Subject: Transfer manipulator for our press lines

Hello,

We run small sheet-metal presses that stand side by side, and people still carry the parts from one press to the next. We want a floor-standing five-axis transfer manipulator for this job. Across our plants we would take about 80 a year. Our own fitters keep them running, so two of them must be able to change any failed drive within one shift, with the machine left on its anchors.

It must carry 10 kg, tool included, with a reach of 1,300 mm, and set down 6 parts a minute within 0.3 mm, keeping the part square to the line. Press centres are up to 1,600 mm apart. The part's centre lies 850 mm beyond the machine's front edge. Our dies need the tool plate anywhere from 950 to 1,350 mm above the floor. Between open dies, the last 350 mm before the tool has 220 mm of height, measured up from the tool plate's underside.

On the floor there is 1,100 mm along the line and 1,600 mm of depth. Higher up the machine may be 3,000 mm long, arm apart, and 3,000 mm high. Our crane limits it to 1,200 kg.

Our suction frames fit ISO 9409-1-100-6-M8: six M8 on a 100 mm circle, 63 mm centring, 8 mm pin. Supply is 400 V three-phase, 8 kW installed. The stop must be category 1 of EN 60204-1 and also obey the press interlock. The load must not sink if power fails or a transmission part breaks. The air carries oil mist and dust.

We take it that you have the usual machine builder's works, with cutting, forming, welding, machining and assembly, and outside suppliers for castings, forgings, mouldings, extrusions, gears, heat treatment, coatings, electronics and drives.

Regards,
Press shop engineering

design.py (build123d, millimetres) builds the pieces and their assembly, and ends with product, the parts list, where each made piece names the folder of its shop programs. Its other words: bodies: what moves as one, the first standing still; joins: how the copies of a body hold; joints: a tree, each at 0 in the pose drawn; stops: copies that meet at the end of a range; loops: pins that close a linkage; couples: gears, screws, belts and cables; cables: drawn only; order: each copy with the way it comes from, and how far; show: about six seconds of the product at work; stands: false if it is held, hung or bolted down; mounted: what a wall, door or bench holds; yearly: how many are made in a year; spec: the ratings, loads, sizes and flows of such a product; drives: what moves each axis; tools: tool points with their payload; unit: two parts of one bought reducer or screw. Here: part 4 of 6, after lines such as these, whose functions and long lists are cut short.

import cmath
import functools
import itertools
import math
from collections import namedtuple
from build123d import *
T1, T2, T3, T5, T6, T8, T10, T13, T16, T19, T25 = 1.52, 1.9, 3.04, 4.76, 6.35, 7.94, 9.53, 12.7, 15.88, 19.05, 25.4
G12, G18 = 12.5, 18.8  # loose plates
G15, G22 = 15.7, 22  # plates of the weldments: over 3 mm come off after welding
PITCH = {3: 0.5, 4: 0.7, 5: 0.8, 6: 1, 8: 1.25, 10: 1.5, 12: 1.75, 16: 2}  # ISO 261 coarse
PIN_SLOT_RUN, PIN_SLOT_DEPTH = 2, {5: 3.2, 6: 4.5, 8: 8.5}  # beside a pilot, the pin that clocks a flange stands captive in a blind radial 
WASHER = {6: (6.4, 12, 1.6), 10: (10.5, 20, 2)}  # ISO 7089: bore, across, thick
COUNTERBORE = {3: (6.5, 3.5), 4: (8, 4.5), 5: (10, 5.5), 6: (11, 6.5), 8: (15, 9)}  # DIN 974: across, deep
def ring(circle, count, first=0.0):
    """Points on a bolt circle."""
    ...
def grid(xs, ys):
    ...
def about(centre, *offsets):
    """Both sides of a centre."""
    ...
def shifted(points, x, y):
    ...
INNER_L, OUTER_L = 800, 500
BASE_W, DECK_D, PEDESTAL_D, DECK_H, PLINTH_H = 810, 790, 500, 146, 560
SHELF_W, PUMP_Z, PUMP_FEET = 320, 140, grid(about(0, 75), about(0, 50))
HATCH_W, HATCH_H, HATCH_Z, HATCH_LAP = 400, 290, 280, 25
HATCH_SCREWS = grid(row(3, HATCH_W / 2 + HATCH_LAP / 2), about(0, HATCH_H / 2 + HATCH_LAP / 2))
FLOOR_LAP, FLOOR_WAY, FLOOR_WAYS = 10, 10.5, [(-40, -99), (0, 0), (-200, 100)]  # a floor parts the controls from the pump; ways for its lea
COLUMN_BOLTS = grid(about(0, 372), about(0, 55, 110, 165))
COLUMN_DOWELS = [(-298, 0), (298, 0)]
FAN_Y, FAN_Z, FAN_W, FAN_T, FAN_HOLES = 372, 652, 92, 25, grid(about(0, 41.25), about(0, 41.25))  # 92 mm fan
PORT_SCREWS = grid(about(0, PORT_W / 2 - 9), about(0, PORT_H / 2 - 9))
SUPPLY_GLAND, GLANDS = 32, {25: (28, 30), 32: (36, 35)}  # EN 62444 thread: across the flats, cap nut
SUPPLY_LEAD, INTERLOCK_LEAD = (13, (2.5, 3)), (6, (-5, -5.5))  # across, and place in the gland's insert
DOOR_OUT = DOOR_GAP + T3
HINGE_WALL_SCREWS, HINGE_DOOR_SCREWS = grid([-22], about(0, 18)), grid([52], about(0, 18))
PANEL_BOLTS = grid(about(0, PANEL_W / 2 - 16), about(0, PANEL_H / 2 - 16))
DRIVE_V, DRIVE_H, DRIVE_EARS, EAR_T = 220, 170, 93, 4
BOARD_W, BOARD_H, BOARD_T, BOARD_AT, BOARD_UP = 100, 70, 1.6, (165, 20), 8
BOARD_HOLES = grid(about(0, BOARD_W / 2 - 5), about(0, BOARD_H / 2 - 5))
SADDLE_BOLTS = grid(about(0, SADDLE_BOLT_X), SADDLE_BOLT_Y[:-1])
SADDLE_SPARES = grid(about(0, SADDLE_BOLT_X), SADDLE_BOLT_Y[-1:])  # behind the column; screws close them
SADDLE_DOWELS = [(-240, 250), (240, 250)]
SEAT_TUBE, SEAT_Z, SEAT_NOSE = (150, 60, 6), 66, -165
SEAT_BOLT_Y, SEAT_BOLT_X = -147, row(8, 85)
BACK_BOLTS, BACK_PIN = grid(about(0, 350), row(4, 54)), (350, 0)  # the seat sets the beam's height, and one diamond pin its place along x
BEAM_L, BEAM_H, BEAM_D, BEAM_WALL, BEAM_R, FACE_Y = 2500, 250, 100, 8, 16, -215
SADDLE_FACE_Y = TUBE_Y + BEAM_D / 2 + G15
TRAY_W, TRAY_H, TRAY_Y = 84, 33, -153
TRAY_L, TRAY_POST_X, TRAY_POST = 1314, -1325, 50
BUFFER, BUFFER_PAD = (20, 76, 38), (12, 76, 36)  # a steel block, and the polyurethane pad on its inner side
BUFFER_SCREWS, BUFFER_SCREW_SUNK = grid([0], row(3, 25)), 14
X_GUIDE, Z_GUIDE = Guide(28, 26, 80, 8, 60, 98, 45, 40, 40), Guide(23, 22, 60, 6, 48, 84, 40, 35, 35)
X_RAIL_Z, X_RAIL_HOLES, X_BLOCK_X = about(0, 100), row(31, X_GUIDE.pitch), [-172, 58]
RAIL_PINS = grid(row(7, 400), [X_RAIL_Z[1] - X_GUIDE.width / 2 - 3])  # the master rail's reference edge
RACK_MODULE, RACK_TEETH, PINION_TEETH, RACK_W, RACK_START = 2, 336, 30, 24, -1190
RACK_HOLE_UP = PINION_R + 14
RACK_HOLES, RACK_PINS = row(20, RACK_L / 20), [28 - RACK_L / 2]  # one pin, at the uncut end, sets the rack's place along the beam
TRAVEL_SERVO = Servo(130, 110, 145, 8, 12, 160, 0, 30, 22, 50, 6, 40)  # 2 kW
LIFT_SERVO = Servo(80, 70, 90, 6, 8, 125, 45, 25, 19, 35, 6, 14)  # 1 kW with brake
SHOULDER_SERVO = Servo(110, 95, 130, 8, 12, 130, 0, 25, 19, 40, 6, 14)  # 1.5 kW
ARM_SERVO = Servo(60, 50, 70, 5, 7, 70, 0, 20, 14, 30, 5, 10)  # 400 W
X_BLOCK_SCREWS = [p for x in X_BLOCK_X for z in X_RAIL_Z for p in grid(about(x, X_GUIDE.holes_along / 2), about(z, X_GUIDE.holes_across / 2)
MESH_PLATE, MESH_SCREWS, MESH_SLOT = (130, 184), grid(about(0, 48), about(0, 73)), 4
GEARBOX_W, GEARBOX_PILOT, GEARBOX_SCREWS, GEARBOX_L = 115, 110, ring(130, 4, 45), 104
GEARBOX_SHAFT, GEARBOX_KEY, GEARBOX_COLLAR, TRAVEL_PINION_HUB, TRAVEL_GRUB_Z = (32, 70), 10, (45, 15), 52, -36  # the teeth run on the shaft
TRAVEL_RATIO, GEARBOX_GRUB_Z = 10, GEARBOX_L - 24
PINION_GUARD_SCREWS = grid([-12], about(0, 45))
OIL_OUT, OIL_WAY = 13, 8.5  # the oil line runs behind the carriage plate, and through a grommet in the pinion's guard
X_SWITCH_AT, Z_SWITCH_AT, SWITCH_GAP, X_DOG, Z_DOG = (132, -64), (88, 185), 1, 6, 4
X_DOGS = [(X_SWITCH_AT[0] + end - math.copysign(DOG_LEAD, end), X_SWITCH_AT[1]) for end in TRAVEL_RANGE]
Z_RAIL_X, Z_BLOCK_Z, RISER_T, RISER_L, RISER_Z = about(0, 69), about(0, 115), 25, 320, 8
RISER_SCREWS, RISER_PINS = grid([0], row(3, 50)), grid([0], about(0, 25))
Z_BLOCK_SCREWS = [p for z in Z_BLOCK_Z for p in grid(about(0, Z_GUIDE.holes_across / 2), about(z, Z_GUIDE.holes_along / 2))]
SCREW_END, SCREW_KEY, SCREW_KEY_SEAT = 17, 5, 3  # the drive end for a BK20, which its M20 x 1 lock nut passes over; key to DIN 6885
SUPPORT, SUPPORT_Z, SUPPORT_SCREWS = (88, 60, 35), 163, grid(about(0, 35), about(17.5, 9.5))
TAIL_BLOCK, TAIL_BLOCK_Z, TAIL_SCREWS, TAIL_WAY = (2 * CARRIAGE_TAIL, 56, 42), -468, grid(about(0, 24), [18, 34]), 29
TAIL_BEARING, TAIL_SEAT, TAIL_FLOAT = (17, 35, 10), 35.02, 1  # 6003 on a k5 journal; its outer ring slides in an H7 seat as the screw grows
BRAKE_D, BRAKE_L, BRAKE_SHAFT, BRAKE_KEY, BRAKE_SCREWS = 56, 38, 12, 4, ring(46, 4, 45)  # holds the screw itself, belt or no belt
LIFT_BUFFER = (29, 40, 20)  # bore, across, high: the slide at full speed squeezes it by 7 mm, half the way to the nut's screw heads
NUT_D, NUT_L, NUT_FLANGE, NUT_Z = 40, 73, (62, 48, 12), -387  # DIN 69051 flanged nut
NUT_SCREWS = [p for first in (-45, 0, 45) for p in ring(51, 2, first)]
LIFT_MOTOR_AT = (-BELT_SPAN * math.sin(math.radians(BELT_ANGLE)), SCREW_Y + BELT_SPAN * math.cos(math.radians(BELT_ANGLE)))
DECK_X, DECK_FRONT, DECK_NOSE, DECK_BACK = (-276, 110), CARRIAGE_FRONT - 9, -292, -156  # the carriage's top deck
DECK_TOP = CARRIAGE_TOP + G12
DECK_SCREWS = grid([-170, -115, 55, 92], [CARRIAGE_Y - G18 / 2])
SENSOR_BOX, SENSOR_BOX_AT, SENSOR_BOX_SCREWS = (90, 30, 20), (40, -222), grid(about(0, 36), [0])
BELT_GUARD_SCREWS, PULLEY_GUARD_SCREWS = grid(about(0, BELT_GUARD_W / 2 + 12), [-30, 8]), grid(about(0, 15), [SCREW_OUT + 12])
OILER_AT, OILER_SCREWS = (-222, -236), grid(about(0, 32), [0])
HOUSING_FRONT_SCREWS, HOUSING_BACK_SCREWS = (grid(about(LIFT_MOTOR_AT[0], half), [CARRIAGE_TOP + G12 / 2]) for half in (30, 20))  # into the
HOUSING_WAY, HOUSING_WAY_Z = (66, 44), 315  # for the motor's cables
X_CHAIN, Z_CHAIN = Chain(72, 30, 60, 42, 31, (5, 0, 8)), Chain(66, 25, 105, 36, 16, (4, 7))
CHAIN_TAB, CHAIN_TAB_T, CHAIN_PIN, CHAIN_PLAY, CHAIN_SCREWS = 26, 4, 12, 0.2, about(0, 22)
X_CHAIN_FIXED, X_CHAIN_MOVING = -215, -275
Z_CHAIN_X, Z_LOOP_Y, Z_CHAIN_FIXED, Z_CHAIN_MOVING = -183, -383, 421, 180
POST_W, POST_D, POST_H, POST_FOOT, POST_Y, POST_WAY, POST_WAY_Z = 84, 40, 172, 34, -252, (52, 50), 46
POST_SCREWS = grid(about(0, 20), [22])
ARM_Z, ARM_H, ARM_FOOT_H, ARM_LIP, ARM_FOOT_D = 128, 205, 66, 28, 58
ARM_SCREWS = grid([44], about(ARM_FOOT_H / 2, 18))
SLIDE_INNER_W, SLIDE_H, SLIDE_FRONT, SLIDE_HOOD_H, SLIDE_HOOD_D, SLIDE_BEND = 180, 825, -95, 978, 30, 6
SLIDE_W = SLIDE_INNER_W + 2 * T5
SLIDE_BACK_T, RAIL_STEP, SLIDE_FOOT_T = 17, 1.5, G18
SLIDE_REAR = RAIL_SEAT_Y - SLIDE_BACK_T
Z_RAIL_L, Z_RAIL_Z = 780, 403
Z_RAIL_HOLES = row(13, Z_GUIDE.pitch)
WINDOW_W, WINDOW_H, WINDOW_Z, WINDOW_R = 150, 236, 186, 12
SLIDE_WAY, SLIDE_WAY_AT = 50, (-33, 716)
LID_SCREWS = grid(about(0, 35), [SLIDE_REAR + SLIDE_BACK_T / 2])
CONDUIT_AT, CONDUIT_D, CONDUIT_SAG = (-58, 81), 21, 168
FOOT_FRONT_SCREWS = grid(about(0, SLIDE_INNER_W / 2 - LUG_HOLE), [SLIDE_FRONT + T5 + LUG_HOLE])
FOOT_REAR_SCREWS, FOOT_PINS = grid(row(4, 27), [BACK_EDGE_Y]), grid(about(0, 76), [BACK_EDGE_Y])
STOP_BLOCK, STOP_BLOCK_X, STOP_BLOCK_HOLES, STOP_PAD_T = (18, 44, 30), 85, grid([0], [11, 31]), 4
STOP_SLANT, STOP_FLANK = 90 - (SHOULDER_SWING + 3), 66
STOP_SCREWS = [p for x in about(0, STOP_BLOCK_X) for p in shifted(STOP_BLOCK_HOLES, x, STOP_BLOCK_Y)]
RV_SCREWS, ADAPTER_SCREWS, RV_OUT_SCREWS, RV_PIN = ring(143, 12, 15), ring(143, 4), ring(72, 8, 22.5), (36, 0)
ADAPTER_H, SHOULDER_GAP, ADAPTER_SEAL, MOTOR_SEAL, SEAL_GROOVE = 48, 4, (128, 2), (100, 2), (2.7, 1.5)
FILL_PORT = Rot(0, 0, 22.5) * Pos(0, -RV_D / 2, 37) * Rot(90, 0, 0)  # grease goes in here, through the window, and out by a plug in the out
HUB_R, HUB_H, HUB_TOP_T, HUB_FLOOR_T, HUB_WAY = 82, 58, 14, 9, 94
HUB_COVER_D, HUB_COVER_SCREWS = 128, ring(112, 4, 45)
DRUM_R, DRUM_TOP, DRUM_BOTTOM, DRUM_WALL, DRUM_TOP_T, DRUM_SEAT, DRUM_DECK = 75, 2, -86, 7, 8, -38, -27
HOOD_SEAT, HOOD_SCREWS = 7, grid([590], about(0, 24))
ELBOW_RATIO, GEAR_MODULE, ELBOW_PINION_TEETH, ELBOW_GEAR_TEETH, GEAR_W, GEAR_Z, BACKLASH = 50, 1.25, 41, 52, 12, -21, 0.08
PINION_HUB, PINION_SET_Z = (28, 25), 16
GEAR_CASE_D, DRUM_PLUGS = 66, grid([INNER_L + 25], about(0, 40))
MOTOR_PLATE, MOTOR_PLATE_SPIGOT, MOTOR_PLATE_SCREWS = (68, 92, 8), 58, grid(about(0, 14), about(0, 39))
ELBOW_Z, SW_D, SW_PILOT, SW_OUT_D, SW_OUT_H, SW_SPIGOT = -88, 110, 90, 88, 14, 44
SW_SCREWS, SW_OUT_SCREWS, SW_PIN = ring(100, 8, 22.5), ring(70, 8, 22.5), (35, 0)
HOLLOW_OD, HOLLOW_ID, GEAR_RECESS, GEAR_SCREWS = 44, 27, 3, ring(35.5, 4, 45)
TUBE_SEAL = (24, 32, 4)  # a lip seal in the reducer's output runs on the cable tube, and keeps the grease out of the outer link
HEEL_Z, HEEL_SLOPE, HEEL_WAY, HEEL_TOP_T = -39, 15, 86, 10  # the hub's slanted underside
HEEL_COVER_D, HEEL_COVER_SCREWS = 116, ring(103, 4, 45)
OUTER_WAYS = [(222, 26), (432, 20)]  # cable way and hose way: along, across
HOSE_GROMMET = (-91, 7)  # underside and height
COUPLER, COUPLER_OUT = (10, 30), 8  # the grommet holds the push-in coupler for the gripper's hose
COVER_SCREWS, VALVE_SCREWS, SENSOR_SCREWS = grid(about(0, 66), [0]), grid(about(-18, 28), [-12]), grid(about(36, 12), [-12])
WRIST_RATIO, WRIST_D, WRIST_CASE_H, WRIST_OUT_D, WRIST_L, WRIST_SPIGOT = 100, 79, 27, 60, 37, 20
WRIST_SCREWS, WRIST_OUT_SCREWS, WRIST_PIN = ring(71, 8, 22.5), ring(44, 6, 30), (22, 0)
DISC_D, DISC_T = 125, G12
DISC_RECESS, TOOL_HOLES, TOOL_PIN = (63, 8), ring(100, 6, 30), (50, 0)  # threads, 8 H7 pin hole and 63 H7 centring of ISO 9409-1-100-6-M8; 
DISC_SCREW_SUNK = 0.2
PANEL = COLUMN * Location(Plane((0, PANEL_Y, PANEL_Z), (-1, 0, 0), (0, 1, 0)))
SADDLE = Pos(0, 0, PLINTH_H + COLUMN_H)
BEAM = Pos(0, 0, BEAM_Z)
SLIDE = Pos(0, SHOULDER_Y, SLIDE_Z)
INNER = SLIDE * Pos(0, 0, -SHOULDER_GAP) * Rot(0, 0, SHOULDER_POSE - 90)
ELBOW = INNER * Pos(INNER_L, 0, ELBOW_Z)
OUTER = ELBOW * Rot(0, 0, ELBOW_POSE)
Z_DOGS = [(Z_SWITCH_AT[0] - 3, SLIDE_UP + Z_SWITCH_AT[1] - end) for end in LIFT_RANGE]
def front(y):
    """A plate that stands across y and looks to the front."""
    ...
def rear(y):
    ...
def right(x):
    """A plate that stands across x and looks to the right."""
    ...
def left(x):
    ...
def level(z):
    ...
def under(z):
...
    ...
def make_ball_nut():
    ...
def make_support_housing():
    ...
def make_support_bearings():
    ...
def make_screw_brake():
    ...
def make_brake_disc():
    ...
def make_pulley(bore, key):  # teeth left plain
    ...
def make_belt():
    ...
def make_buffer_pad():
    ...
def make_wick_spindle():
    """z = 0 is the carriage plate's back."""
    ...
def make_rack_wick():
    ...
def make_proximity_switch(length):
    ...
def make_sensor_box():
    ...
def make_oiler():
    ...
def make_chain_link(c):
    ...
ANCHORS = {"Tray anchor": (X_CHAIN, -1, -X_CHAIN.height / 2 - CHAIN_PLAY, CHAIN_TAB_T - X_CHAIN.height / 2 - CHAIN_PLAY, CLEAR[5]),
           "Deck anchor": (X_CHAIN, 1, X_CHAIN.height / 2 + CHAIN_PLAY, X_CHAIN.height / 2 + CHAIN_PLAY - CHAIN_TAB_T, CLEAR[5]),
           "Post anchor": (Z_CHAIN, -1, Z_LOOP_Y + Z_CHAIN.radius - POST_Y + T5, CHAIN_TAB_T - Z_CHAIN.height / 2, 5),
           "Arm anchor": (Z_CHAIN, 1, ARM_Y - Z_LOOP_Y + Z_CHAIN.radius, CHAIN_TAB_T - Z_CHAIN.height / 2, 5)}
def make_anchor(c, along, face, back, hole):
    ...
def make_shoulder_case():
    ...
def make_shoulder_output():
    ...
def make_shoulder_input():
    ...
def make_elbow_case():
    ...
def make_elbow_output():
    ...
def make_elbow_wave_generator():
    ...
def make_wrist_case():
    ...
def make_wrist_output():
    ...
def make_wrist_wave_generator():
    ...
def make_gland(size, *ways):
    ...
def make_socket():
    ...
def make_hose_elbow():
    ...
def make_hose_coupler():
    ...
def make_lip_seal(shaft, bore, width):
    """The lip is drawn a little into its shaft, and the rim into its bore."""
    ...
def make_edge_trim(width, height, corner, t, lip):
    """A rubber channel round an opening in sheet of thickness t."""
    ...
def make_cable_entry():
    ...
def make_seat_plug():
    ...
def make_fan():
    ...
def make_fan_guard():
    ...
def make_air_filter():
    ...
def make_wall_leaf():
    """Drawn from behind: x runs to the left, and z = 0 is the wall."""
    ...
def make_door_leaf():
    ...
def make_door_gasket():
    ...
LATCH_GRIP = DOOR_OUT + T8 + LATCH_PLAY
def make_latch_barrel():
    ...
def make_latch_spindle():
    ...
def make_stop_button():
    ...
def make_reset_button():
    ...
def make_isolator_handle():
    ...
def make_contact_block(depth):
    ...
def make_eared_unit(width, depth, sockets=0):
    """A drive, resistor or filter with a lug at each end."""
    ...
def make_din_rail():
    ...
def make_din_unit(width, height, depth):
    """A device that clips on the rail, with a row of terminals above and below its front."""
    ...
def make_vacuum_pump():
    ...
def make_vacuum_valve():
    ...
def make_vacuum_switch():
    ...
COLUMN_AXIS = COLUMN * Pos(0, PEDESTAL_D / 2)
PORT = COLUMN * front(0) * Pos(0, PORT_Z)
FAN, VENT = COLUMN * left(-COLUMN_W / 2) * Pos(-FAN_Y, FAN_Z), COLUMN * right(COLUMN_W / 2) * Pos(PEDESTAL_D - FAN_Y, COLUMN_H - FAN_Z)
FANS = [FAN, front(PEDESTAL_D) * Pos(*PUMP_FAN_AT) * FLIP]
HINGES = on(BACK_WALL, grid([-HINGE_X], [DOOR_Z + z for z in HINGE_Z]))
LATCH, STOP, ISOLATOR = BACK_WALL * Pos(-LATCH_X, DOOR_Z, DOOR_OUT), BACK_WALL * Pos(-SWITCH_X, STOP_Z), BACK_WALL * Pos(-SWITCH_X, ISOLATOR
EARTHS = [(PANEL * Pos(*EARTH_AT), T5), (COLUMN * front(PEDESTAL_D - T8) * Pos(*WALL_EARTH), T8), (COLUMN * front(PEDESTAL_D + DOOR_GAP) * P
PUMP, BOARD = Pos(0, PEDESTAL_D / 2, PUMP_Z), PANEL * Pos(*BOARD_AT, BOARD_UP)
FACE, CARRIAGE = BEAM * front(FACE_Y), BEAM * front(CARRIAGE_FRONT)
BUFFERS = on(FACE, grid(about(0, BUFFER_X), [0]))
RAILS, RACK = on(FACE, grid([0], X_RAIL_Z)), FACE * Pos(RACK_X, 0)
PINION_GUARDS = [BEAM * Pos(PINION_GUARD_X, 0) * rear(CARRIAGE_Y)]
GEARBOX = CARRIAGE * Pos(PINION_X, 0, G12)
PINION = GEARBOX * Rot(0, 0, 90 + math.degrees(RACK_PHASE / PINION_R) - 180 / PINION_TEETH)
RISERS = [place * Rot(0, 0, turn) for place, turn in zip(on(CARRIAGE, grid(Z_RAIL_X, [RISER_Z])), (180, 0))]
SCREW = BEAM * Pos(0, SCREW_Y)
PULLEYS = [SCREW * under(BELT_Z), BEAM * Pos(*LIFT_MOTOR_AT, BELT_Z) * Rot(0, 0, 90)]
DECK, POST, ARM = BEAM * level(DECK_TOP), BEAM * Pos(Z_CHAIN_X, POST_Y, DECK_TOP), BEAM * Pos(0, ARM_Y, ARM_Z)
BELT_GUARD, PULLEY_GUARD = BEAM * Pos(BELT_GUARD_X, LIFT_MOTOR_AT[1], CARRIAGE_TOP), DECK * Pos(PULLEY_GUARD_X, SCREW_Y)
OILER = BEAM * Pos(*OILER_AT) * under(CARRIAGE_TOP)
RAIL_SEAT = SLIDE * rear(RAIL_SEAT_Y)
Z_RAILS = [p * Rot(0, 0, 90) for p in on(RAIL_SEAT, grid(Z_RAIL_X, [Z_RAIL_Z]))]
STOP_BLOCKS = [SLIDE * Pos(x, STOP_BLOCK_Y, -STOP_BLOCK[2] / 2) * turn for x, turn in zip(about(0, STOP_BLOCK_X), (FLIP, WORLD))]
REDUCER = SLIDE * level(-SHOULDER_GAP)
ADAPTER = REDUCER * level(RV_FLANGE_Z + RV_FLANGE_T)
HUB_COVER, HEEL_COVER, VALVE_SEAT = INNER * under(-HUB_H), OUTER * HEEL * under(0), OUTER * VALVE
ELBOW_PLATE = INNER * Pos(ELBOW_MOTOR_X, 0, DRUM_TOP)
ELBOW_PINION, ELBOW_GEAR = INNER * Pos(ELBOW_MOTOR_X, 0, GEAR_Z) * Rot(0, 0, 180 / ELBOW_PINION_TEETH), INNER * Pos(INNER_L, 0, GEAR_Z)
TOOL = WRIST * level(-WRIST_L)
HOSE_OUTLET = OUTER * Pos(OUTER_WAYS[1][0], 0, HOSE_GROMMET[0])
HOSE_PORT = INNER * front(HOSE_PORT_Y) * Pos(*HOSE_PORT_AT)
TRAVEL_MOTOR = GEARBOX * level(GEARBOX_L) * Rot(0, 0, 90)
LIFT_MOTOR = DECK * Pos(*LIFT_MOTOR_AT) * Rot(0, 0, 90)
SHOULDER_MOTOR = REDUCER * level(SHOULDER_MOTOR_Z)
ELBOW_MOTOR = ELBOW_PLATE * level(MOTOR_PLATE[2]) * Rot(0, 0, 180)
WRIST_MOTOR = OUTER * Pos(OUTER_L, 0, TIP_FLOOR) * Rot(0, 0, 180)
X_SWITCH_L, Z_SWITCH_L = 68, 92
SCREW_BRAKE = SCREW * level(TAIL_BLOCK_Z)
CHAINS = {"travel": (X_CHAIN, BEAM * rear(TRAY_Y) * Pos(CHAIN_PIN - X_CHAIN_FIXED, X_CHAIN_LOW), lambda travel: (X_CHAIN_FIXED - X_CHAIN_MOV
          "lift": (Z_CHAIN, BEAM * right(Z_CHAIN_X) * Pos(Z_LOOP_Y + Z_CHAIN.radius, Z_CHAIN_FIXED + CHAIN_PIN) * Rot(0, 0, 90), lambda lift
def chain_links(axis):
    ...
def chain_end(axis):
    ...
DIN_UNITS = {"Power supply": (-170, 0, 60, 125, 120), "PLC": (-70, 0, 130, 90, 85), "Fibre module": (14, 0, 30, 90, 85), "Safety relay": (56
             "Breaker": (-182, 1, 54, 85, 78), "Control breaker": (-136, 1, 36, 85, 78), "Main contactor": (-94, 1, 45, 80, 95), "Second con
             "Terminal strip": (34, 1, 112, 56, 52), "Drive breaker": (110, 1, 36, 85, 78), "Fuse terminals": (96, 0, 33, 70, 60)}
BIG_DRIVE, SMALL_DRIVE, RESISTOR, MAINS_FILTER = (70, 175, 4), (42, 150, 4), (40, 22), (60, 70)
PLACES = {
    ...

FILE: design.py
    "Housing back": [BEAM * front(DECK_BACK + T2)],
    "Housing trim": [BEAM * front(DECK_BACK + T2) * Pos(LIFT_MOTOR_AT[0], HOUSING_WAY_Z)],
    "Oiler": [OILER],
    "Sensor box": [DECK * Pos(*SENSOR_BOX_AT)],
    "Chain post": [POST],
    "Post trim": [POST * front(0) * Pos(0, POST_WAY_Z)],
    "Post anchor": [CHAINS["lift"][1]],
    "Lift link": chain_links("lift"),
    "Arm anchor": [chain_end("lift")],
    "Slide front": [SLIDE],
    "Slide left side": [SLIDE * right(-SLIDE_W / 2)],
    "Slide right side": [SLIDE * right(SLIDE_INNER_W / 2)],
    "Slide back": [SLIDE * rear(SLIDE_REAR)],
    "Slide foot": [SLIDE],
    "Foot lug": [SLIDE * Pos(x, SLIDE_FRONT + T5, SLIDE_FOOT_T) * Rot(0, 0, turn) for x, turn in zip(about(0, SLIDE_INNER_W / 2), (0, 90))],
    "Shoulder stop": STOP_BLOCKS,
    "Stop pad": [place * Rot(0, 0, -STOP_SLANT) * front(0) for place in STOP_BLOCKS],
    "Slide lid": [SLIDE * level(SLIDE_H)],
    "Window trim": [SLIDE * front(SLIDE_FRONT + T5) * Pos(0, WINDOW_Z)],
    "Slide grommet": [SLIDE * right(-SLIDE_W / 2) * Pos(*SLIDE_WAY_AT)],
    "Chain arm": [ARM],
    "Chain arm nut": on(ARM * right(-SLIDE_INNER_W / 2), ARM_SCREWS),
    "Lift rail": Z_RAILS,
    "Shoulder case": [REDUCER],
    "Shoulder output": [INNER],
    "Shoulder input": [REDUCER],
    "Adapter seal": [ADAPTER * level(SEAL_GROOVE[1] / 2)],
    "Shoulder adapter": [ADAPTER],
    "Motor seal": [ADAPTER * level(ADAPTER_H - SEAL_GROOVE[1] / 2)],
    **{f"Shoulder {part}": [SHOULDER_MOTOR] for part in ("motor", "stator", "rotor", "encoder")},
    "Inner link": [INNER],
    "Hub cover": [HUB_COVER],
    "Hub washer": on(INNER * under(-HUB_TOP_T), RV_OUT_SCREWS),
    "Heel washer": on(OUTER * under(-HEEL_TOP_T), SW_OUT_SCREWS),
    "Hose elbow": [HOSE_PORT],
    "Hose grommet": [HOSE_OUTLET],
    "Hose coupler": [HOSE_OUTLET * level(-COUPLER_OUT)],
    "Cable hood": [INNER],
    "Motor plate": [ELBOW_PLATE],
    **{f"Arm {part}": [ELBOW_MOTOR, WRIST_MOTOR] for part in ("motor", "stator", "encoder")},
    "Arm rotor": [ELBOW_PINION * level(DRUM_TOP + MOTOR_PLATE[2] - GEAR_Z), WRIST_MOTOR],
    "Elbow pinion": [ELBOW_PINION],
    "Elbow gear": [ELBOW_GEAR],
    "Elbow case": [ELBOW],
    "Elbow output": [OUTER],
    "Elbow wave generator": [ELBOW],
    "Cable tube": [INNER * Pos(INNER_L, 0, DRUM_TOP)],
    "Tube seal": [OUTER * level(-TUBE_SEAL[2])],
    "Outer link": [OUTER],
    "Heel cover": [HEEL_COVER],
    "Vacuum valve": [VALVE_SEAT],
    "Vacuum switch": [VALVE_SEAT],
    "Valve cover": [VALVE_SEAT],
    "Wrist case": [TOOL],
    "Wrist output": [TOOL],
    "Wrist wave generator": [TOOL * Rot(0, 0, 180)],
    "Tool disc": [TOOL * level(-DISC_T)],
}


def motor_screws(place, s):
    return on(place * level(s.plate), ring(s.circle, 4, 45))


def each_on(places, face, points):
    return [p for place in places for p in on(place * face, points)]


def sunk(size):
    return COUNTERBORE[size][1]


CAP, BUTTON, GRUB, COUNTERSUNK = "ISO4762", "ISO7380", "ISO4026", "ISO10642"
# name: standard, thread, length, places. Every screw and nut on beam, carriage, slide and arm goes in with medium-strength thread locker.
SCREWS = {
    "Pump screw": (CAP, 6, 12, on(PUMP * level(5), PUMP_FEET)),
    "Hatch screw": (BUTTON, 6, 12, on(rear(PEDESTAL_D + T3) * Pos(0, HATCH_Z), HATCH_SCREWS)),
    "Column bolt": (CAP, 16, 35, on(COLUMN_AXIS * level(G15), COLUMN_BOLTS)),
    "Panel bolt": (CAP, 8, 16, on(PANEL, PANEL_BOLTS)),
    "Drive screw": (CAP, 4, 8, on(PANEL * level(EAR_T), panel_threads()[0])),
    "Top hat screw": (BUTTON, 4, 6, on(PANEL * level(1), panel_threads()[1])),
    "Board screw": (BUTTON, 3, 6, on(BOARD * level(BOARD_T), BOARD_HOLES)),
    "Earth stud": (BUTTON, 6, 16, [face * under(-t) for face, t in EARTHS]),
    "Port screw": (BUTTON, 5, 12, on(PORT * level(T5), PORT_SCREWS)),
    "Fan screw": (CAP, 4, 35, each_on(FANS, level(FAN_T + 1.6), FAN_HOLES)),
    "Filter screw": (BUTTON, 4, 16, on(VENT * level(10), FAN_HOLES)),
    "Wall leaf screw": (BUTTON, 5, 10, each_on(HINGES, level(4), [(-x, z) for x, z in HINGE_WALL_SCREWS])),
    "Door leaf screw": (BUTTON, 5, 12, each_on(HINGES, level(DOOR_OUT + 4), [(-x, z) for x, z in HINGE_DOOR_SCREWS])),
    "Cam screw": (BUTTON, 5, 8, [LATCH * under(-LATCH_GRIP - T3)]),
    "Saddle bolt": (CAP, 10, 30, on(SADDLE * level(G15), SADDLE_BOLTS)),
    "Saddle blanking screw": (CAP, 10, 16, on(SADDLE * level(G15), SADDLE_SPARES)),
    "Back bolt": (CAP, 12, 30, on(BEAM * rear(SADDLE_FACE_Y + G15), BACK_BOLTS)),
    "Seat bolt": (CAP, 10, 30, on(SADDLE * under(SEAT_Z), grid(SEAT_BOLT_X, [-SEAT_BOLT_Y]))),
    "Tray screw": (BUTTON, 5, 10, on(BEAM * level(BEAM_H / 2 + T2), tray_holes(1))),
    "Tray post screw": (CAP, 5, 55, on(BEAM * level(BEAM_H / 2 + T2), [(TRAY_POST_X, TRAY_Y)])),
    "Buffer screw": (CAP, 8, 35, each_on(BUFFERS, level(BUFFER[2] - BUFFER_SCREW_SUNK), BUFFER_SCREWS)),
    "Travel rail screw": (CAP, 8, 25, each_on(RAILS, level(X_GUIDE.height - X_GUIDE.screw - 3), grid(X_RAIL_HOLES, [0]))),
    "Rack screw": (CAP, 6, 30, on(RACK * level(RACK_W - sunk(6)), grid(RACK_HOLES, [RACK_HOLE_UP]))),
    "Travel dog": (CAP, X_DOG, 12, on(FACE, X_DOGS)),

    "Tray anchor screw": (BUTTON, 5, 12, on(BEAM * level(BEAM_H / 2 + T2 + CHAIN_TAB_T), x_chain_feet())),
    "Deck anchor screw": (BUTTON, 5, 12, on(DECK * level(CHAIN_TAB_T), shifted(x_chain_feet(), X_CHAIN_MOVING - X_CHAIN_FIXED, 0))),
    "Pinion guard screw": (BUTTON, 5, 10, each_on(PINION_GUARDS, level(T2), [(-x, z) for x, z in PINION_GUARD_SCREWS])),
    "Striker screw": (CAP, 8, 25, on(CARRIAGE * level(-sunk(8)), striker_screws())),
    "Travel block screw": (CAP, 8, 18, on(CARRIAGE * level(-sunk(8)), X_BLOCK_SCREWS)),
    "Mesh screw": (CAP, 8, 25, on(GEARBOX, MESH_SCREWS)),
    "Gearbox screw": (CAP, 8, 18, on(GEARBOX * under(sunk(8) - G12), GEARBOX_SCREWS)),
    "Gearbox grub": (GRUB, 6, 8, [TRAVEL_MOTOR * rear(TRAVEL_SERVO.shaft / 2 + 8) * Pos(0, GEARBOX_GRUB_Z - GEARBOX_L)]),
    "Pinion screw": (GRUB, 8, 10, [PINION * rear(GEARBOX_SHAFT[0] / 2 + 10) * Pos(0, TRAVEL_GRUB_Z)]),
    "Travel motor screw": (CAP, 8, 25, motor_screws(TRAVEL_MOTOR, TRAVEL_SERVO)),
    "Riser screw": (CAP, 8, 30, each_on(RISERS, level(RISER_T - sunk(8)), RISER_SCREWS)),
    "Lift block screw": (CAP, 6, 25, each_on(RISERS, under(sunk(6)), Z_BLOCK_SCREWS)),
    "Support screw": (CAP, 8, 60, on(CARRIAGE * Pos(0, SUPPORT_Z, SUPPORT[1] - 12), SUPPORT_SCREWS)),
    "Tail screw": (CAP, 6, 60, on(CARRIAGE * Pos(0, TAIL_BLOCK_Z, TAIL_BLOCK[1] - sunk(6)), TAIL_SCREWS)),
    "Brake screw": (CAP, 4, 45, on(SCREW_BRAKE * under(-BRAKE_L), BRAKE_SCREWS)),
    "Nut screw": (CAP, 6, 25, on(SCREW * under(NUT_Z - NUT_FLANGE[2]), NUT_SCREWS)),
    "Pulley grub": (GRUB, 5, 6, [p * rear(shaft / 2 + 6) * Pos(0, 17) for p, shaft in zip(PULLEYS, (SCREW_END, LIFT_SERVO.shaft))]),
    "Deck screw": (CAP, 8, 25, on(DECK, DECK_SCREWS)),
    "Lift motor screw": (CAP, 6, 20, motor_screws(LIFT_MOTOR, LIFT_SERVO)),
    "Belt guard screw": (BUTTON, 5, 10, on(BELT_GUARD * under(-T1), [(x, -y) for x, y in BELT_GUARD_SCREWS])),
    "Pulley guard screw": (BUTTON, 5, 10, on(PULLEY_GUARD * level(T1), PULLEY_GUARD_SCREWS)),
    "Housing front screw": (BUTTON, 5, 10, on(BEAM * front(DECK_NOSE - T2), HOUSING_FRONT_SCREWS)),
    "Housing back screw": (BUTTON, 5, 10, on(BEAM * rear(DECK_BACK + T2), [(-x, z) for x, z in HOUSING_BACK_SCREWS])),
    "Oiler screw": (CAP, 5, 16, on(OILER * level(5), OILER_SCREWS)),
    "Sensor box screw": (CAP, 5, 30, on(DECK * Pos(*SENSOR_BOX_AT, SENSOR_BOX[2]), SENSOR_BOX_SCREWS)),
    "Post screw": (BUTTON, 6, 12, on(POST * level(T5), POST_SCREWS)),
    "Post anchor screw": (BUTTON, 5, 16, on(POST * rear(0), grid(CHAIN_SCREWS, [Z_CHAIN_FIXED - CHAIN_TAB / 2 - DECK_TOP]))),
    "Arm anchor screw": (BUTTON, 5, 16, on(ARM * front(-T5) * Pos(Z_CHAIN_X, 0), grid(CHAIN_SCREWS, [Z_CHAIN_MOVING - CHAIN_TAB / 2 - ARM_Z]))),
    "Chain arm screw": (BUTTON, 6, 16, on(ARM * left(-SLIDE_W / 2 - T5), [(-y, z) for y, z in ARM_SCREWS])),
    "Lift rail screw": (CAP, 6, 25, each_on(Z_RAILS, level(Z_GUIDE.height - Z_GUIDE.screw - 3), grid(Z_RAIL_HOLES, [0]))),
    "Lift dog": (CAP, Z_DOG, 8, on(RAIL_SEAT, [(-x, z) for x, z in Z_DOGS])),
    "Nut block screw": (CAP, 8, 30, on(SLIDE * front(SLIDE_REAR), nut_block_threads())),
    "Lid screw": (BUTTON, 6, 12, on(SLIDE * level(SLIDE_H + T3), LID_SCREWS)),
    "Foot screw": (CAP, 8, 25, on(SLIDE * under(sunk(8)), [(x, -y) for x, y in FOOT_FRONT_SCREWS])),
    "Foot bolt": (CAP, 8, 35, on(SLIDE * under(0), [(x, -y) for x, y in FOOT_REAR_SCREWS])),
    "Stop screw": (CAP, 10, 45, on(SLIDE * under(-STOP_BLOCK[2]), [(x, -y) for x, y in STOP_SCREWS])),
    "Shoulder fill plug": (GRUB, 8, 8, [ADAPTER * FILL_PORT * level(-1)]),
    "Shoulder drain plug": (GRUB, 8, 8, [INNER * under(-4)]),
    "Elbow grease plug": (GRUB, 8, 8, on(INNER * level(DRUM_TOP), DRUM_PLUGS)),
    "Shoulder case screw": (CAP, 6, 25, on(SLIDE * under(sunk(6)), RV_SCREWS)),
    "Adapter screw": (CAP, 6, 60, on(ADAPTER * level(ADAPTER_H - sunk(6)), ADAPTER_SCREWS)),
    "Shoulder motor screw": (CAP, 8, 25, motor_screws(SHOULDER_MOTOR, SHOULDER_SERVO)),
    "Input gear screw": (CAP, 6, 50, [REDUCER * under(14)]),
    "Hub bolt": (CAP, 10, 30, on(INNER * under(-HUB_TOP_T - WASHER[10][2]), RV_OUT_SCREWS)),
    "Hub cover screw": (BUTTON, 5, 12, on(HUB_COVER * level(T5), HUB_COVER_SCREWS)),
    "Hood screw": (CAP, 4, 16, on(INNER * level(HOOD_SEAT + 10), HOOD_SCREWS)),
    "Motor plate screw": (CAP, 5, 16, on(ELBOW_PLATE * level(MOTOR_PLATE[2]), MOTOR_PLATE_SCREWS)),
    "Elbow motor screw": (CAP, 5, 12, motor_screws(ELBOW_MOTOR, ARM_SERVO)),
    "Pinion grub": (GRUB, 4, 6, [ELBOW_PINION * rear(ARM_SERVO.shaft / 2 + 6) * Pos(0, PINION_SET_Z)]),
    "Gear screw": (CAP, 3, 12, on(ELBOW_GEAR * level(GEAR_W - sunk(3)), GEAR_SCREWS)),
    "Elbow case screw": (CAP, 5, 45, on(ELBOW * under(SW_OUT_H), SW_SCREWS)),
    "Heel bolt": (CAP, 6, 20, on(OUTER * under(-HEEL_TOP_T - WASHER[6][2]), SW_OUT_SCREWS)),
    "Heel cover screw": (BUTTON, 4, 10, on(HEEL_COVER * level(T1), HEEL_COVER_SCREWS)),
    "Valve screw": (CAP, 4, 30, on(VALVE_SEAT * level(22), VALVE_SCREWS)),
    "Sensor screw": (CAP, 4, 20, on(VALVE_SEAT * level(12), SENSOR_SCREWS)),
    "Valve cover screw": (CAP, 4, 50, on(VALVE_SEAT * level(42), COVER_SCREWS)),
    "Wrist motor screw": (CAP, 5, 16, motor_screws(WRIST_MOTOR, ARM_SERVO)),
    "Wrist grub": (GRUB, 4, 6, [TOOL * Rot(0, 0, 180) * rear(ARM_SERVO.shaft / 2 + 6) * Pos(0, WRIST_L + 8)]),
    "Wrist case screw": (CAP, 4, 35, on(TOOL * under(WRIST_L - WRIST_CASE_H), WRIST_SCREWS)),
    "Disc screw": (COUNTERSUNK, 4, 12, on(TOOL * under(DISC_RECESS[1] + DISC_SCREW_SUNK - DISC_T), WRIST_OUT_SCREWS)),
}
# name: diameter, length, places, the piece that it is pressed into, if any
DOWELS = {
    "Column dowel": (10, 30, on(COLUMN_AXIS * level(-18), COLUMN_DOWELS[:1]), "Plinth top"),
    "Saddle dowel": (10, 30, on(SADDLE * level(-15), SADDLE_DOWELS[:1]), "Column top"),
    "Foot dowel": (8, 24, on(SLIDE * level(SLIDE_FOOT_T - 14), FOOT_PINS[:1]), "Slide foot"),
    "Rail pin": (6, 16, on(FACE * level(-12), RAIL_PINS), "Beam face"),
    "Rack pin": (6, 30, on(RACK * level(-12), grid(RACK_PINS, [RACK_HOLE_UP])), "Beam face"),
    "Riser pin": (5, 20, each_on(RISERS, level(-12), RISER_PINS), "Carriage plate"),
    "Hub pin": (8, 20, on(INNER * level(-PIN_SLOT_DEPTH[8]), [RV_PIN]), None),
    "Heel pin": (6, 12, on(OUTER * level(-PIN_SLOT_DEPTH[6]), [SW_PIN]), None),
    "Disc pin": (5, 10, on(TOOL * level(-PIN_SLOT_DEPTH[5]), [WRIST_PIN]), None),
}
# name: diameter, length, head, places, the piece that it is pressed into
DIAMOND_PINS = {
    "Column pin": (10, 30, 12, [p * Rot(0, 0, 90) for p in on(COLUMN_AXIS * level(-18), COLUMN_DOWELS[1:])], "Plinth top"),
    "Saddle pin": (10, 30, 15, [p * Rot(0, 0, 90) for p in on(SADDLE * level(-15), SADDLE_DOWELS[1:])], "Column top"),
    "Beam pin": (10, 30, 15, [BEAM * Pos(BACK_PIN[0], 0, BACK_PIN[1]) * rear(SADDLE_FACE_Y - 15)], "Beam back pad"),
    "Foot pin": (8, 24, 10, [p * Rot(0, 0, 90) for p in on(SLIDE * level(SLIDE_FOOT_T - 14), FOOT_PINS[1:])], "Slide foot"),
}
PLACES.update({name: pin[3] for name, pin in DIAMOND_PINS.items()})
PLACES.update({name: screw[3] for name, screw in SCREWS.items()})
PLACES.update({name: dowel[2] for name, dowel in DOWELS.items()})


def placed(name, piece):
    return [place * piece for place in PLACES[name]]


def screws(name):
    return placed(name, make_screw(*SCREWS[name][:3]))


def dowels(name):
    return placed(name, make_dowel(*DOWELS[name][:2]))


def diamond_pins(name):
    return placed(name, make_diamond_pin(*DIAMOND_PINS[name][:3]))


if __name__ == "__main__":
    assembly = Compound(children=[
        *placed("Front foot", make_front_foot()),  # Front foot
        *placed("Rear foot", make_rear_foot()),  # Rear foot
        *placed("Middle pad", make_middle_pad()),  # Middle pad
        *placed("Base side", make_base_side()),  # Base side
        *placed("Plinth front", make_plinth_front()),  # Plinth front
        *placed("Plinth back", make_plinth_back()),  # Plinth back
        *placed("Pump shelf", make_pump_shelf()),  # Pump shelf
        *placed("Deck front", make_deck_front()),  # Deck front
        *placed("Deck rib", make_deck_rib()),  # Deck rib
        *placed("Deck plate", make_deck_plate()),  # Deck plate
        *placed("Plinth top", make_plinth_top()),  # Plinth top
        *placed("Plinth hatch", make_plinth_hatch()),  # Plinth hatch
        *placed("Vacuum pump", make_vacuum_pump()),  # Vacuum pump
        *placed("Column flange", make_column_flange()),  # Column flange
        *placed("Column floor", make_column_floor()),  # Column floor
        *placed("Floor grommet", make_edge_trim(FLOOR_WAY, FLOOR_WAY, FLOOR_WAY / 2, T3, 2)),  # Floor grommet
        *placed("Column front", make_column_front()),  # Column front
        *placed("Column side", make_column_side()),  # Column side
        *placed("Column back", make_column_back()),  # Column back
        *placed("Column top", make_column_top()),  # Column top
        *placed("Gusset", make_gusset()),  # Gusset
        *placed("Panel boss", make_panel_boss()),  # Panel boss
        *placed("Control panel", make_control_panel()),  # Control panel
        *placed("Large drive", make_eared_unit(*BIG_DRIVE)),  # Large drive
        *placed("Small drive", make_eared_unit(*SMALL_DRIVE)),  # Small drive
        *placed("Braking resistor", make_eared_unit(*RESISTOR)),  # Braking resistor
        *placed("Mains filter", make_eared_unit(*MAINS_FILTER)),  # Mains filter
        *placed("Top hat rail", make_din_rail()),  # Top hat rail
        *placed("Power supply", make_din_unit(*DIN_UNITS["Power supply"][2:])),  # Power supply
        *placed("PLC", make_din_unit(*DIN_UNITS["PLC"][2:])),  # PLC
        *placed("Fibre module", make_din_unit(*DIN_UNITS["Fibre module"][2:])),  # Fibre module
        *placed("Safety relay", make_din_unit(*DIN_UNITS["Safety relay"][2:])),  # Safety relay
        *placed("Breaker", make_din_unit(*DIN_UNITS["Breaker"][2:])),  # Breaker
        *placed("Control breaker", make_din_unit(*DIN_UNITS["Control breaker"][2:])),  # Control breaker
        *placed("Main contactor", make_din_unit(*DIN_UNITS["Main contactor"][2:])),  # Main contactor
        *placed("Second contactor", make_din_unit(*DIN_UNITS["Second contactor"][2:])),  # Second contactor
        *placed("Terminal strip", make_din_unit(*DIN_UNITS["Terminal strip"][2:])),  # Terminal strip
        *placed("Drive breaker", make_din_unit(*DIN_UNITS["Drive breaker"][2:])),  # Drive breaker
        *placed("Fuse terminals", make_din_unit(*DIN_UNITS["Fuse terminals"][2:])),  # Fuse terminals
        *placed("Board spacer", make_spacer()),  # Board spacer
        *placed("Interface board", make_interface_board()),  # Interface board
        *placed("Earth washer", make_earth_washer()),  # Earth washer
        *placed("Earth lug", make_earth_lug()),  # Earth lug
        *placed("Earth nut", make_nut(6)),  # Earth nut
        *placed("Connector plate", make_connector_plate()),  # Connector plate
        *placed("Socket", make_socket()),  # Socket
        *placed("Supply gland", make_gland(SUPPLY_GLAND, SUPPLY_LEAD, INTERLOCK_LEAD)),  # Supply gland
        *placed("Conduit gland", make_gland(25, (CONDUIT_D, (0, 0)))),  # Conduit gland
        *placed("Fan", make_fan()),  # Fan
        *placed("Fan guard", make_fan_guard()),  # Fan guard
        *placed("Air filter", make_air_filter()),  # Air filter
        *placed("Stop button", make_stop_button()),  # Stop button
        *placed("Stop contacts", make_contact_block(45)),  # Stop contacts
        *placed("Reset button", make_reset_button()),  # Reset button
        *placed("Reset contacts", make_contact_block(45)),  # Reset contacts
        *placed("Isolator handle", make_isolator_handle()),  # Isolator handle
        *placed("Isolator", make_contact_block(60)),  # Isolator
        *placed("Wall leaf", make_wall_leaf()),  # Wall leaf
        *placed("Door leaf", make_door_leaf()),  # Door leaf
        *placed("Door leaf nut", make_nut(5)),  # Door leaf nut
        *placed("Door", make_door()),  # Door
        *placed("Door gasket", make_door_gasket()),  # Door gasket
        *placed("Latch barrel", make_latch_barrel()),  # Latch barrel
        *placed("Latch spindle", make_latch_spindle()),  # Latch spindle
        *placed("Latch nut", make_thin_nut(19, 24, 5)),  # Latch nut
        *placed("Latch cam", make_latch_cam()),  # Latch cam
        *placed("Saddle base", make_saddle_base()),  # Saddle base
        *placed("Saddle cheek", make_saddle_cheek()),  # Saddle cheek
        *placed("Saddle roof", make_saddle_roof()),  # Saddle roof
        *placed("Saddle face", make_saddle_face()),  # Saddle face
        *placed("Seat tube", make_seat_tube()),  # Seat tube
        *placed("Seat cap", make_seat_cap()),  # Seat cap
        *placed("Seat plug", make_seat_plug()),  # Seat plug
        *placed("Seat plate", make_seat_plate()),  # Seat plate
        *placed("Roof grommet", make_cable_entry()),  # Roof grommet
        *placed("Beam tube", make_beam_tube()),  # Beam tube
        *placed("Beam face", make_beam_face()),  # Beam face
        *placed("Right beam face", make_right_beam_face()),  # Right beam face
        *placed("Beam back pad", make_beam_back_pad()),  # Beam back pad
        *placed("Beam sole", make_beam_sole()),  # Beam sole
        *placed("Beam cap", make_beam_cap()),  # Beam cap
        *placed("Beam stub", make_beam_stub()),  # Beam stub
        *placed("End plate", make_end_plate()),  # End plate
        *placed("Tray post", make_tray_post()),  # Tray post
        *placed("Chain tray", make_chain_tray()),  # Chain tray
        *placed("Buffer block", make_buffer_block()),  # Buffer block
        *placed("Buffer pad", make_buffer_pad()),  # Buffer pad
        *placed("Travel rail", make_rail(X_GUIDE, BEAM_L, X_RAIL_HOLES)),  # Travel rail
        *placed("Travel block", make_guide_block(X_GUIDE)),  # Travel block
        *placed("Rack", make_rack()),  # Rack
        *placed("Tray anchor", make_anchor(*ANCHORS["Tray anchor"])),  # Tray anchor
        *placed("Travel link", make_chain_link(X_CHAIN)),  # Travel link
        *placed("Deck anchor", make_anchor(*ANCHORS["Deck anchor"])),  # Deck anchor
        *placed("Carriage plate", make_carriage_plate()),  # Carriage plate
        *placed("Pinion guard", make_pinion_guard()),  # Pinion guard
        *placed("Oil grommet", make_edge_trim(OIL_WAY, OIL_WAY, OIL_WAY / 2, T2, 1.5)),  # Oil grommet
        *placed("Striker", make_striker()),  # Striker
        *placed("Wick spindle", make_wick_spindle()),  # Wick spindle
        *placed("Rack wick", make_rack_wick()),  # Rack wick
        *placed("Mesh plate", make_mesh_plate()),  # Mesh plate
        *placed("Gearbox case", make_gearbox_case()),  # Gearbox case
        *placed("Gearbox output", make_gearbox_output()),  # Gearbox output
        *placed("Gearbox input", make_gearbox_input()),  # Gearbox input
        *placed("Travel pinion", make_travel_pinion()),  # Travel pinion
        *placed("Travel motor", make_servo_case(TRAVEL_SERVO)),  # Travel motor
        *placed("Travel stator", make_servo_stator(TRAVEL_SERVO)),  # Travel stator
        *placed("Travel rotor", make_servo_rotor(TRAVEL_SERVO)),  # Travel rotor
        *placed("Travel encoder", make_servo_encoder(TRAVEL_SERVO)),  # Travel encoder
        *placed("Travel switch", make_proximity_switch(X_SWITCH_L)),  # Travel switch
        *placed("Lift switch", make_proximity_switch(Z_SWITCH_L)),  # Lift switch
        *placed("Switch nut", make_thin_nut(12, 17, 4)),  # Switch nut
        *placed("Riser", make_riser()),  # Riser
        *placed("Lift block", make_guide_block(Z_GUIDE)),  # Lift block
        *placed("Ball screw", make_ball_screw()),  # Ball screw
        *placed("Screw key", make_screw_key()),  # Screw key
        *placed("Ball nut", make_ball_nut()),  # Ball nut
        *placed("Nut block", make_nut_block()),  # Nut block
        *placed("Lift buffer", make_ring(*LIFT_BUFFER)),  # Lift buffer
        *placed("Support housing", make_support_housing()),  # Support housing
        *placed("Support bearings", make_support_bearings()),  # Support bearings
        *placed("Lock nut", make_thin_nut(20, 30, 10)),  # Lock nut
        *placed("Tail block", make_tail_block()),  # Tail block
        *placed("Tail inner ring", make_ring(TAIL_BEARING[0], 22.8, TAIL_BEARING[2])),  # Tail inner ring
        *placed("Tail outer ring", make_ring(22.9, *TAIL_BEARING[1:])),  # Tail outer ring
        *placed("Screw brake", make_screw_brake()),  # Screw brake
        *placed("Brake disc", make_brake_disc()),  # Brake disc
        *placed("Screw pulley", make_pulley(SCREW_END, SCREW_KEY)),  # Screw pulley
        *placed("Pulley", make_pulley(LIFT_SERVO.shaft, LIFT_SERVO.key)),  # Pulley
        *placed("Lift belt", make_belt()),  # Lift belt
        *placed("Carriage deck", make_carriage_deck()),  # Carriage deck
        *placed("Lift motor", make_servo_case(LIFT_SERVO)),  # Lift motor
        *placed("Lift stator", make_servo_stator(LIFT_SERVO)),  # Lift stator
        *placed("Lift rotor", make_servo_rotor(LIFT_SERVO)),  # Lift rotor
        *placed("Lift brake", make_servo_brake(LIFT_SERVO)),  # Lift brake
        *placed("Lift encoder", make_servo_encoder(LIFT_SERVO)),  # Lift encoder
        *placed("Belt guard", make_belt_guard()),  # Belt guard
        *placed("Pulley guard", make_pulley_guard()),  # Pulley guard
        *placed("Housing front", make_housing_front()),  # Housing front
        *placed("Housing side", make_housing_side()),  # Housing side
        *placed("Housing back", make_housing_back()),  # Housing back
        *placed("Housing trim", make_edge_trim(*HOUSING_WAY, 8, T2, 3)),  # Housing trim
        *placed("Oiler", make_oiler()),  # Oiler
        *placed("Sensor box", make_sensor_box()),  # Sensor box
        *placed("Chain post", make_chain_post()),  # Chain post
        *placed("Post trim", make_edge_trim(*POST_WAY, 6, T5, 3)),  # Post trim
        *placed("Post anchor", make_anchor(*ANCHORS["Post anchor"])),  # Post anchor
        *placed("Lift link", make_chain_link(Z_CHAIN)),  # Lift link
        *placed("Arm anchor", make_anchor(*ANCHORS["Arm anchor"])),  # Arm anchor
        *placed("Slide front", make_slide_front()),  # Slide front
        *placed("Slide left side", make_slide_left_side()),  # Slide left side
        *placed("Slide right side", make_slide_right_side()),  # Slide right side
        *placed("Slide back", make_slide_back()),  # Slide back
        *placed("Slide foot", make_slide_foot()),  # Slide foot
        *placed("Foot lug", make_foot_lug()),  # Foot lug
        *placed("Shoulder stop", make_shoulder_stop()),  # Shoulder stop
        *placed("Stop pad", flat(STOP_BLOCK[0], STOP_BLOCK[2], STOP_PAD_T, 2)),  # Stop pad
        *placed("Slide lid", make_slide_lid()),  # Slide lid
        *placed("Window trim", make_edge_trim(WINDOW_W, WINDOW_H, WINDOW_R, T5, 3)),  # Window trim
        *placed("Slide grommet", make_edge_trim(SLIDE_WAY, SLIDE_WAY, SLIDE_WAY / 2, T5, 3)),  # Slide grommet
        *placed("Chain arm", make_chain_arm()),  # Chain arm
        *placed("Chain arm nut", make_nut(6)),  # Chain arm nut
        *placed("Lift rail", make_rail(Z_GUIDE, Z_RAIL_L, Z_RAIL_HOLES)),  # Lift rail
        *placed("Shoulder case", make_shoulder_case()),  # Shoulder case
        *placed("Shoulder output", make_shoulder_output()),  # Shoulder output
        *placed("Shoulder input", make_shoulder_input()),  # Shoulder input
        *placed("Adapter seal", make_o_ring(*ADAPTER_SEAL)),  # Adapter seal
        *placed("Shoulder adapter", make_shoulder_adapter()),  # Shoulder adapter
        *placed("Motor seal", make_o_ring(*MOTOR_SEAL)),  # Motor seal
        *placed("Shoulder motor", make_servo_case(SHOULDER_SERVO)),  # Shoulder motor
        *placed("Shoulder stator", make_servo_stator(SHOULDER_SERVO)),  # Shoulder stator
        *placed("Shoulder rotor", make_servo_rotor(SHOULDER_SERVO)),  # Shoulder rotor
        *placed("Shoulder encoder", make_servo_encoder(SHOULDER_SERVO)),  # Shoulder encoder
        *placed("Inner link", make_inner_link()),  # Inner link
        *placed("Hub cover", make_hub_cover()),  # Hub cover
        *placed("Hub washer", make_ring(*WASHER[10])),  # Hub washer
        *placed("Hose elbow", make_hose_elbow()),  # Hose elbow
        *placed("Hose grommet", make_ring(COUPLER[0] - 0.4, OUTER_WAYS[1][1] + 0.6, HOSE_GROMMET[1])),  # Hose grommet
        *placed("Hose coupler", make_hose_coupler()),  # Hose coupler
        *placed("Cable hood", make_cable_hood()),  # Cable hood
        *placed("Motor plate", make_motor_plate()),  # Motor plate
        *placed("Arm motor", make_servo_case(ARM_SERVO)),  # Arm motor
        *placed("Arm stator", make_servo_stator(ARM_SERVO)),  # Arm stator
        *placed("Arm encoder", make_servo_encoder(ARM_SERVO)),  # Arm encoder
        *placed("Arm rotor", make_servo_rotor(ARM_SERVO)),  # Arm rotor
        *placed("Elbow pinion", make_elbow_pinion()),  # Elbow pinion
        *placed("Elbow gear", make_elbow_gear()),  # Elbow gear
        *placed("Elbow case", make_elbow_case()),  # Elbow case
        *placed("Elbow output", make_elbow_output()),  # Elbow output
        *placed("Elbow wave generator", make_elbow_wave_generator()),  # Elbow wave generator
        *placed("Cable tube", make_cable_tube()),  # Cable tube
        *placed("Tube seal", make_lip_seal(*TUBE_SEAL)),  # Tube seal
        *placed("Outer link", make_outer_link()),  # Outer link
        *placed("Heel cover", make_heel_cover()),  # Heel cover
        *placed("Heel washer", make_ring(*WASHER[6])),  # Heel washer
        *placed("Vacuum valve", make_vacuum_valve()),  # Vacuum valve
        *placed("Vacuum switch", make_vacuum_switch()),  # Vacuum switch
        *placed("Valve cover", make_valve_cover()),  # Valve cover
        *placed("Wrist case", make_wrist_case()),  # Wrist case
        *placed("Wrist output", make_wrist_output()),  # Wrist output

        *placed("Wrist wave generator", make_wrist_wave_generator()),  # Wrist wave generator
        *placed("Tool disc", make_tool_disc()),  # Tool disc
        *screws("Pump screw"),  # Pump screw
        *screws("Hatch screw"),  # Hatch screw
        *screws("Column bolt"),  # Column bolt
        *screws("Panel bolt"),  # Panel bolt
        *screws("Drive screw"),  # Drive screw
        *screws("Top hat screw"),  # Top hat screw
        *screws("Board screw"),  # Board screw
        *screws("Earth stud"),  # Earth stud
        *screws("Port screw"),  # Port screw
        *screws("Fan screw"),  # Fan screw
        *screws("Filter screw"),  # Filter screw
        *screws("Wall leaf screw"),  # Wall leaf screw
        *screws("Door leaf screw"),  # Door leaf screw
        *screws("Cam screw"),  # Cam screw
        *screws("Saddle bolt"),  # Saddle bolt
        *screws("Saddle blanking screw"),  # Saddle blanking screw
        *screws("Back bolt"),  # Back bolt
        *screws("Seat bolt"),  # Seat bolt
        *screws("Tray screw"),  # Tray screw
        *screws("Tray post screw"),  # Tray post screw
        *screws("Buffer screw"),  # Buffer screw
        *screws("Travel rail screw"),  # Travel rail screw
        *screws("Rack screw"),  # Rack screw
        *screws("Travel dog"),  # Travel dog
        *screws("Tray anchor screw"),  # Tray anchor screw
        *screws("Deck anchor screw"),  # Deck anchor screw
        *screws("Pinion guard screw"),  # Pinion guard screw
        *screws("Striker screw"),  # Striker screw
        *screws("Travel block screw"),  # Travel block screw
        *screws("Mesh screw"),  # Mesh screw
        *screws("Gearbox screw"),  # Gearbox screw
        *screws("Gearbox grub"),  # Gearbox grub
        *screws("Pinion screw"),  # Pinion screw
        *screws("Travel motor screw"),  # Travel motor screw
        *screws("Riser screw"),  # Riser screw
        *screws("Lift block screw"),  # Lift block screw
        *screws("Support screw"),  # Support screw
        *screws("Tail screw"),  # Tail screw
        *screws("Brake screw"),  # Brake screw
        *screws("Nut screw"),  # Nut screw
        *screws("Pulley grub"),  # Pulley grub
        *screws("Deck screw"),  # Deck screw
        *screws("Lift motor screw"),  # Lift motor screw
        *screws("Belt guard screw"),  # Belt guard screw
        *screws("Pulley guard screw"),  # Pulley guard screw
        *screws("Housing front screw"),  # Housing front screw
        *screws("Housing back screw"),  # Housing back screw
        *screws("Oiler screw"),  # Oiler screw
        *screws("Sensor box screw"),  # Sensor box screw
        *screws("Post screw"),  # Post screw
        *screws("Post anchor screw"),  # Post anchor screw
        *screws("Arm anchor screw"),  # Arm anchor screw
        *screws("Chain arm screw"),  # Chain arm screw
        *screws("Lift rail screw"),  # Lift rail screw
        *screws("Lift dog"),  # Lift dog
        *screws("Nut block screw"),  # Nut block screw
        *screws("Lid screw"),  # Lid screw
        *screws("Foot screw"),  # Foot screw
        *screws("Foot bolt"),  # Foot bolt
        *screws("Stop screw"),  # Stop screw
        *screws("Shoulder fill plug"),  # Shoulder fill plug
        *screws("Shoulder drain plug"),  # Shoulder drain plug
        *screws("Elbow grease plug"),  # Elbow grease plug
        *screws("Shoulder case screw"),  # Shoulder case screw
        *screws("Adapter screw"),  # Adapter screw
        *screws("Shoulder motor screw"),  # Shoulder motor screw
        *screws("Input gear screw"),  # Input gear screw
        *screws("Hub bolt"),  # Hub bolt
        *screws("Hub cover screw"),  # Hub cover screw
        *screws("Hood screw"),  # Hood screw
        *screws("Motor plate screw"),  # Motor plate screw
        *screws("Elbow motor screw"),  # Elbow motor screw
        *screws("Pinion grub"),  # Pinion grub
        *screws("Gear screw"),  # Gear screw
        *screws("Elbow case screw"),  # Elbow case screw
        *screws("Heel bolt"),  # Heel bolt
        *screws("Heel cover screw"),  # Heel cover screw
        *screws("Valve screw"),  # Valve screw
        *screws("Sensor screw"),  # Sensor screw
        *screws("Valve cover screw"),  # Valve cover screw
        *screws("Wrist motor screw"),  # Wrist motor screw
        *screws("Wrist grub"),  # Wrist grub
        *screws("Wrist case screw"),  # Wrist case screw
        *screws("Disc screw"),  # Disc screw
        *dowels("Column dowel"),  # Column dowel
        *dowels("Saddle dowel"),  # Saddle dowel
        *dowels("Foot dowel"),  # Foot dowel
        *diamond_pins("Column pin"),  # Column pin
        *diamond_pins("Saddle pin"),  # Saddle pin
        *diamond_pins("Beam pin"),  # Beam pin
        *diamond_pins("Foot pin"),  # Foot pin
        *dowels("Rail pin"),  # Rail pin
        *dowels("Rack pin"),  # Rack pin
        *dowels("Riser pin"),  # Riser pin
        *dowels("Hub pin"),  # Hub pin
        *dowels("Heel pin"),  # Heel pin
        *dowels("Disc pin"),  # Disc pin
    ])


# ======== The product
STEEL, ALLOY, CASTING = "mild steel S235", "aluminium 6061-T6", "aluminium A356"  # the foundry delivers its castings heat-treated to T6
GREY, YELLOW, BLACK, SLATE = "#c4c7c6 paint", "#e3a418 paint", "#1d1f24 paint", "#4b4e57 paint"
PLASTIC, BLACKENED = "black plastic", "blackened steel"


def copies(*names):
    """All copies of these pieces."""
    return [copy for name in names for copy in ([f"{name}-{k + 1}" for k in range(len(PLACES[name]))] if name in PLACES else [name])]


def made(material, finish, *names):
    return {name: {"folder": name.lower().replace(" ", "_"), "material": material, "finish": finish} for name in names}


def bought(name, finish, grams, material="steel", **more):
    return {"bought": name, "finish": finish, "grams": grams, "material": material, **more}


def thread(d, start, end, pitch=None, male=False):
    return {"male": male, "d": d, "pitch": pitch or PITCH[d], "from": list(start), "to": list(end)}


def tapped(points, d, z0, z1):
    return [thread(d, (*p, z0), (*p, z1)) for p in points]


def servo(prefix, name, grams, **rotor):
    """The parts of one servo motor share its mass."""
    parts = {f"{prefix} motor": bought(name, BLACK, 0.28 * grams, "aluminium"), f"{prefix} stator": bought(name, "copper", 0.45 * grams),
             f"{prefix} rotor": bought(name, "steel", 0.22 * grams, **rotor), f"{prefix} encoder": bought(name, PLASTIC, 0.05 * grams, "PBT-GF30")}
    return parts


def way(place, z=1):
    """The direction of a place's own z."""
    return [round(z * v, 5) for v in Plane(place).z_dir]


def spot(place, x=0, y=0, z=0):
    return [round(v, 3) for v in (place * Pos(x, y, z)).position]


def put(direction, travel, *names):
    return {"put": copies(*names), "from": list(direction), "travel": travel}


def steer(moves, *names):
    """Goes in by several straight moves, given from its place outward."""
    return {"put": copies(*names), "path": [list(move) for move in moves]}


def first(*names):
    return {"put": copies(*names)}


def fit(*names, reach=5):
    """Screws go in along their own axes."""
    return [put(way(SCREWS[name][3][0]), SCREWS[name][2] + reach, name) for name in names]


def group(name, direction, travel, *steps):
    return [{"group": name, "steps": list(steps)}, put(direction, travel, "@" + name)]


def earth_point(number, *way_out):
    """Stud from behind the sheet; toothed washer, lug and nut from the front."""
    face, _ = EARTHS[number - 1]
    return [put(way(face, -1), 20, f"Earth stud-{number}"), *[steer([way(face, 16), *way_out], f"Earth {part}-{number}") for part in ("washer", "lug", "nut")]]


def joined(how, piece, *others):
    return [[a, b, how] for a in copies(piece) for b in copies(*others)]


def paired(how, piece, other):
    return [[a, b, how] for a, b in zip(copies(piece), copies(other))]
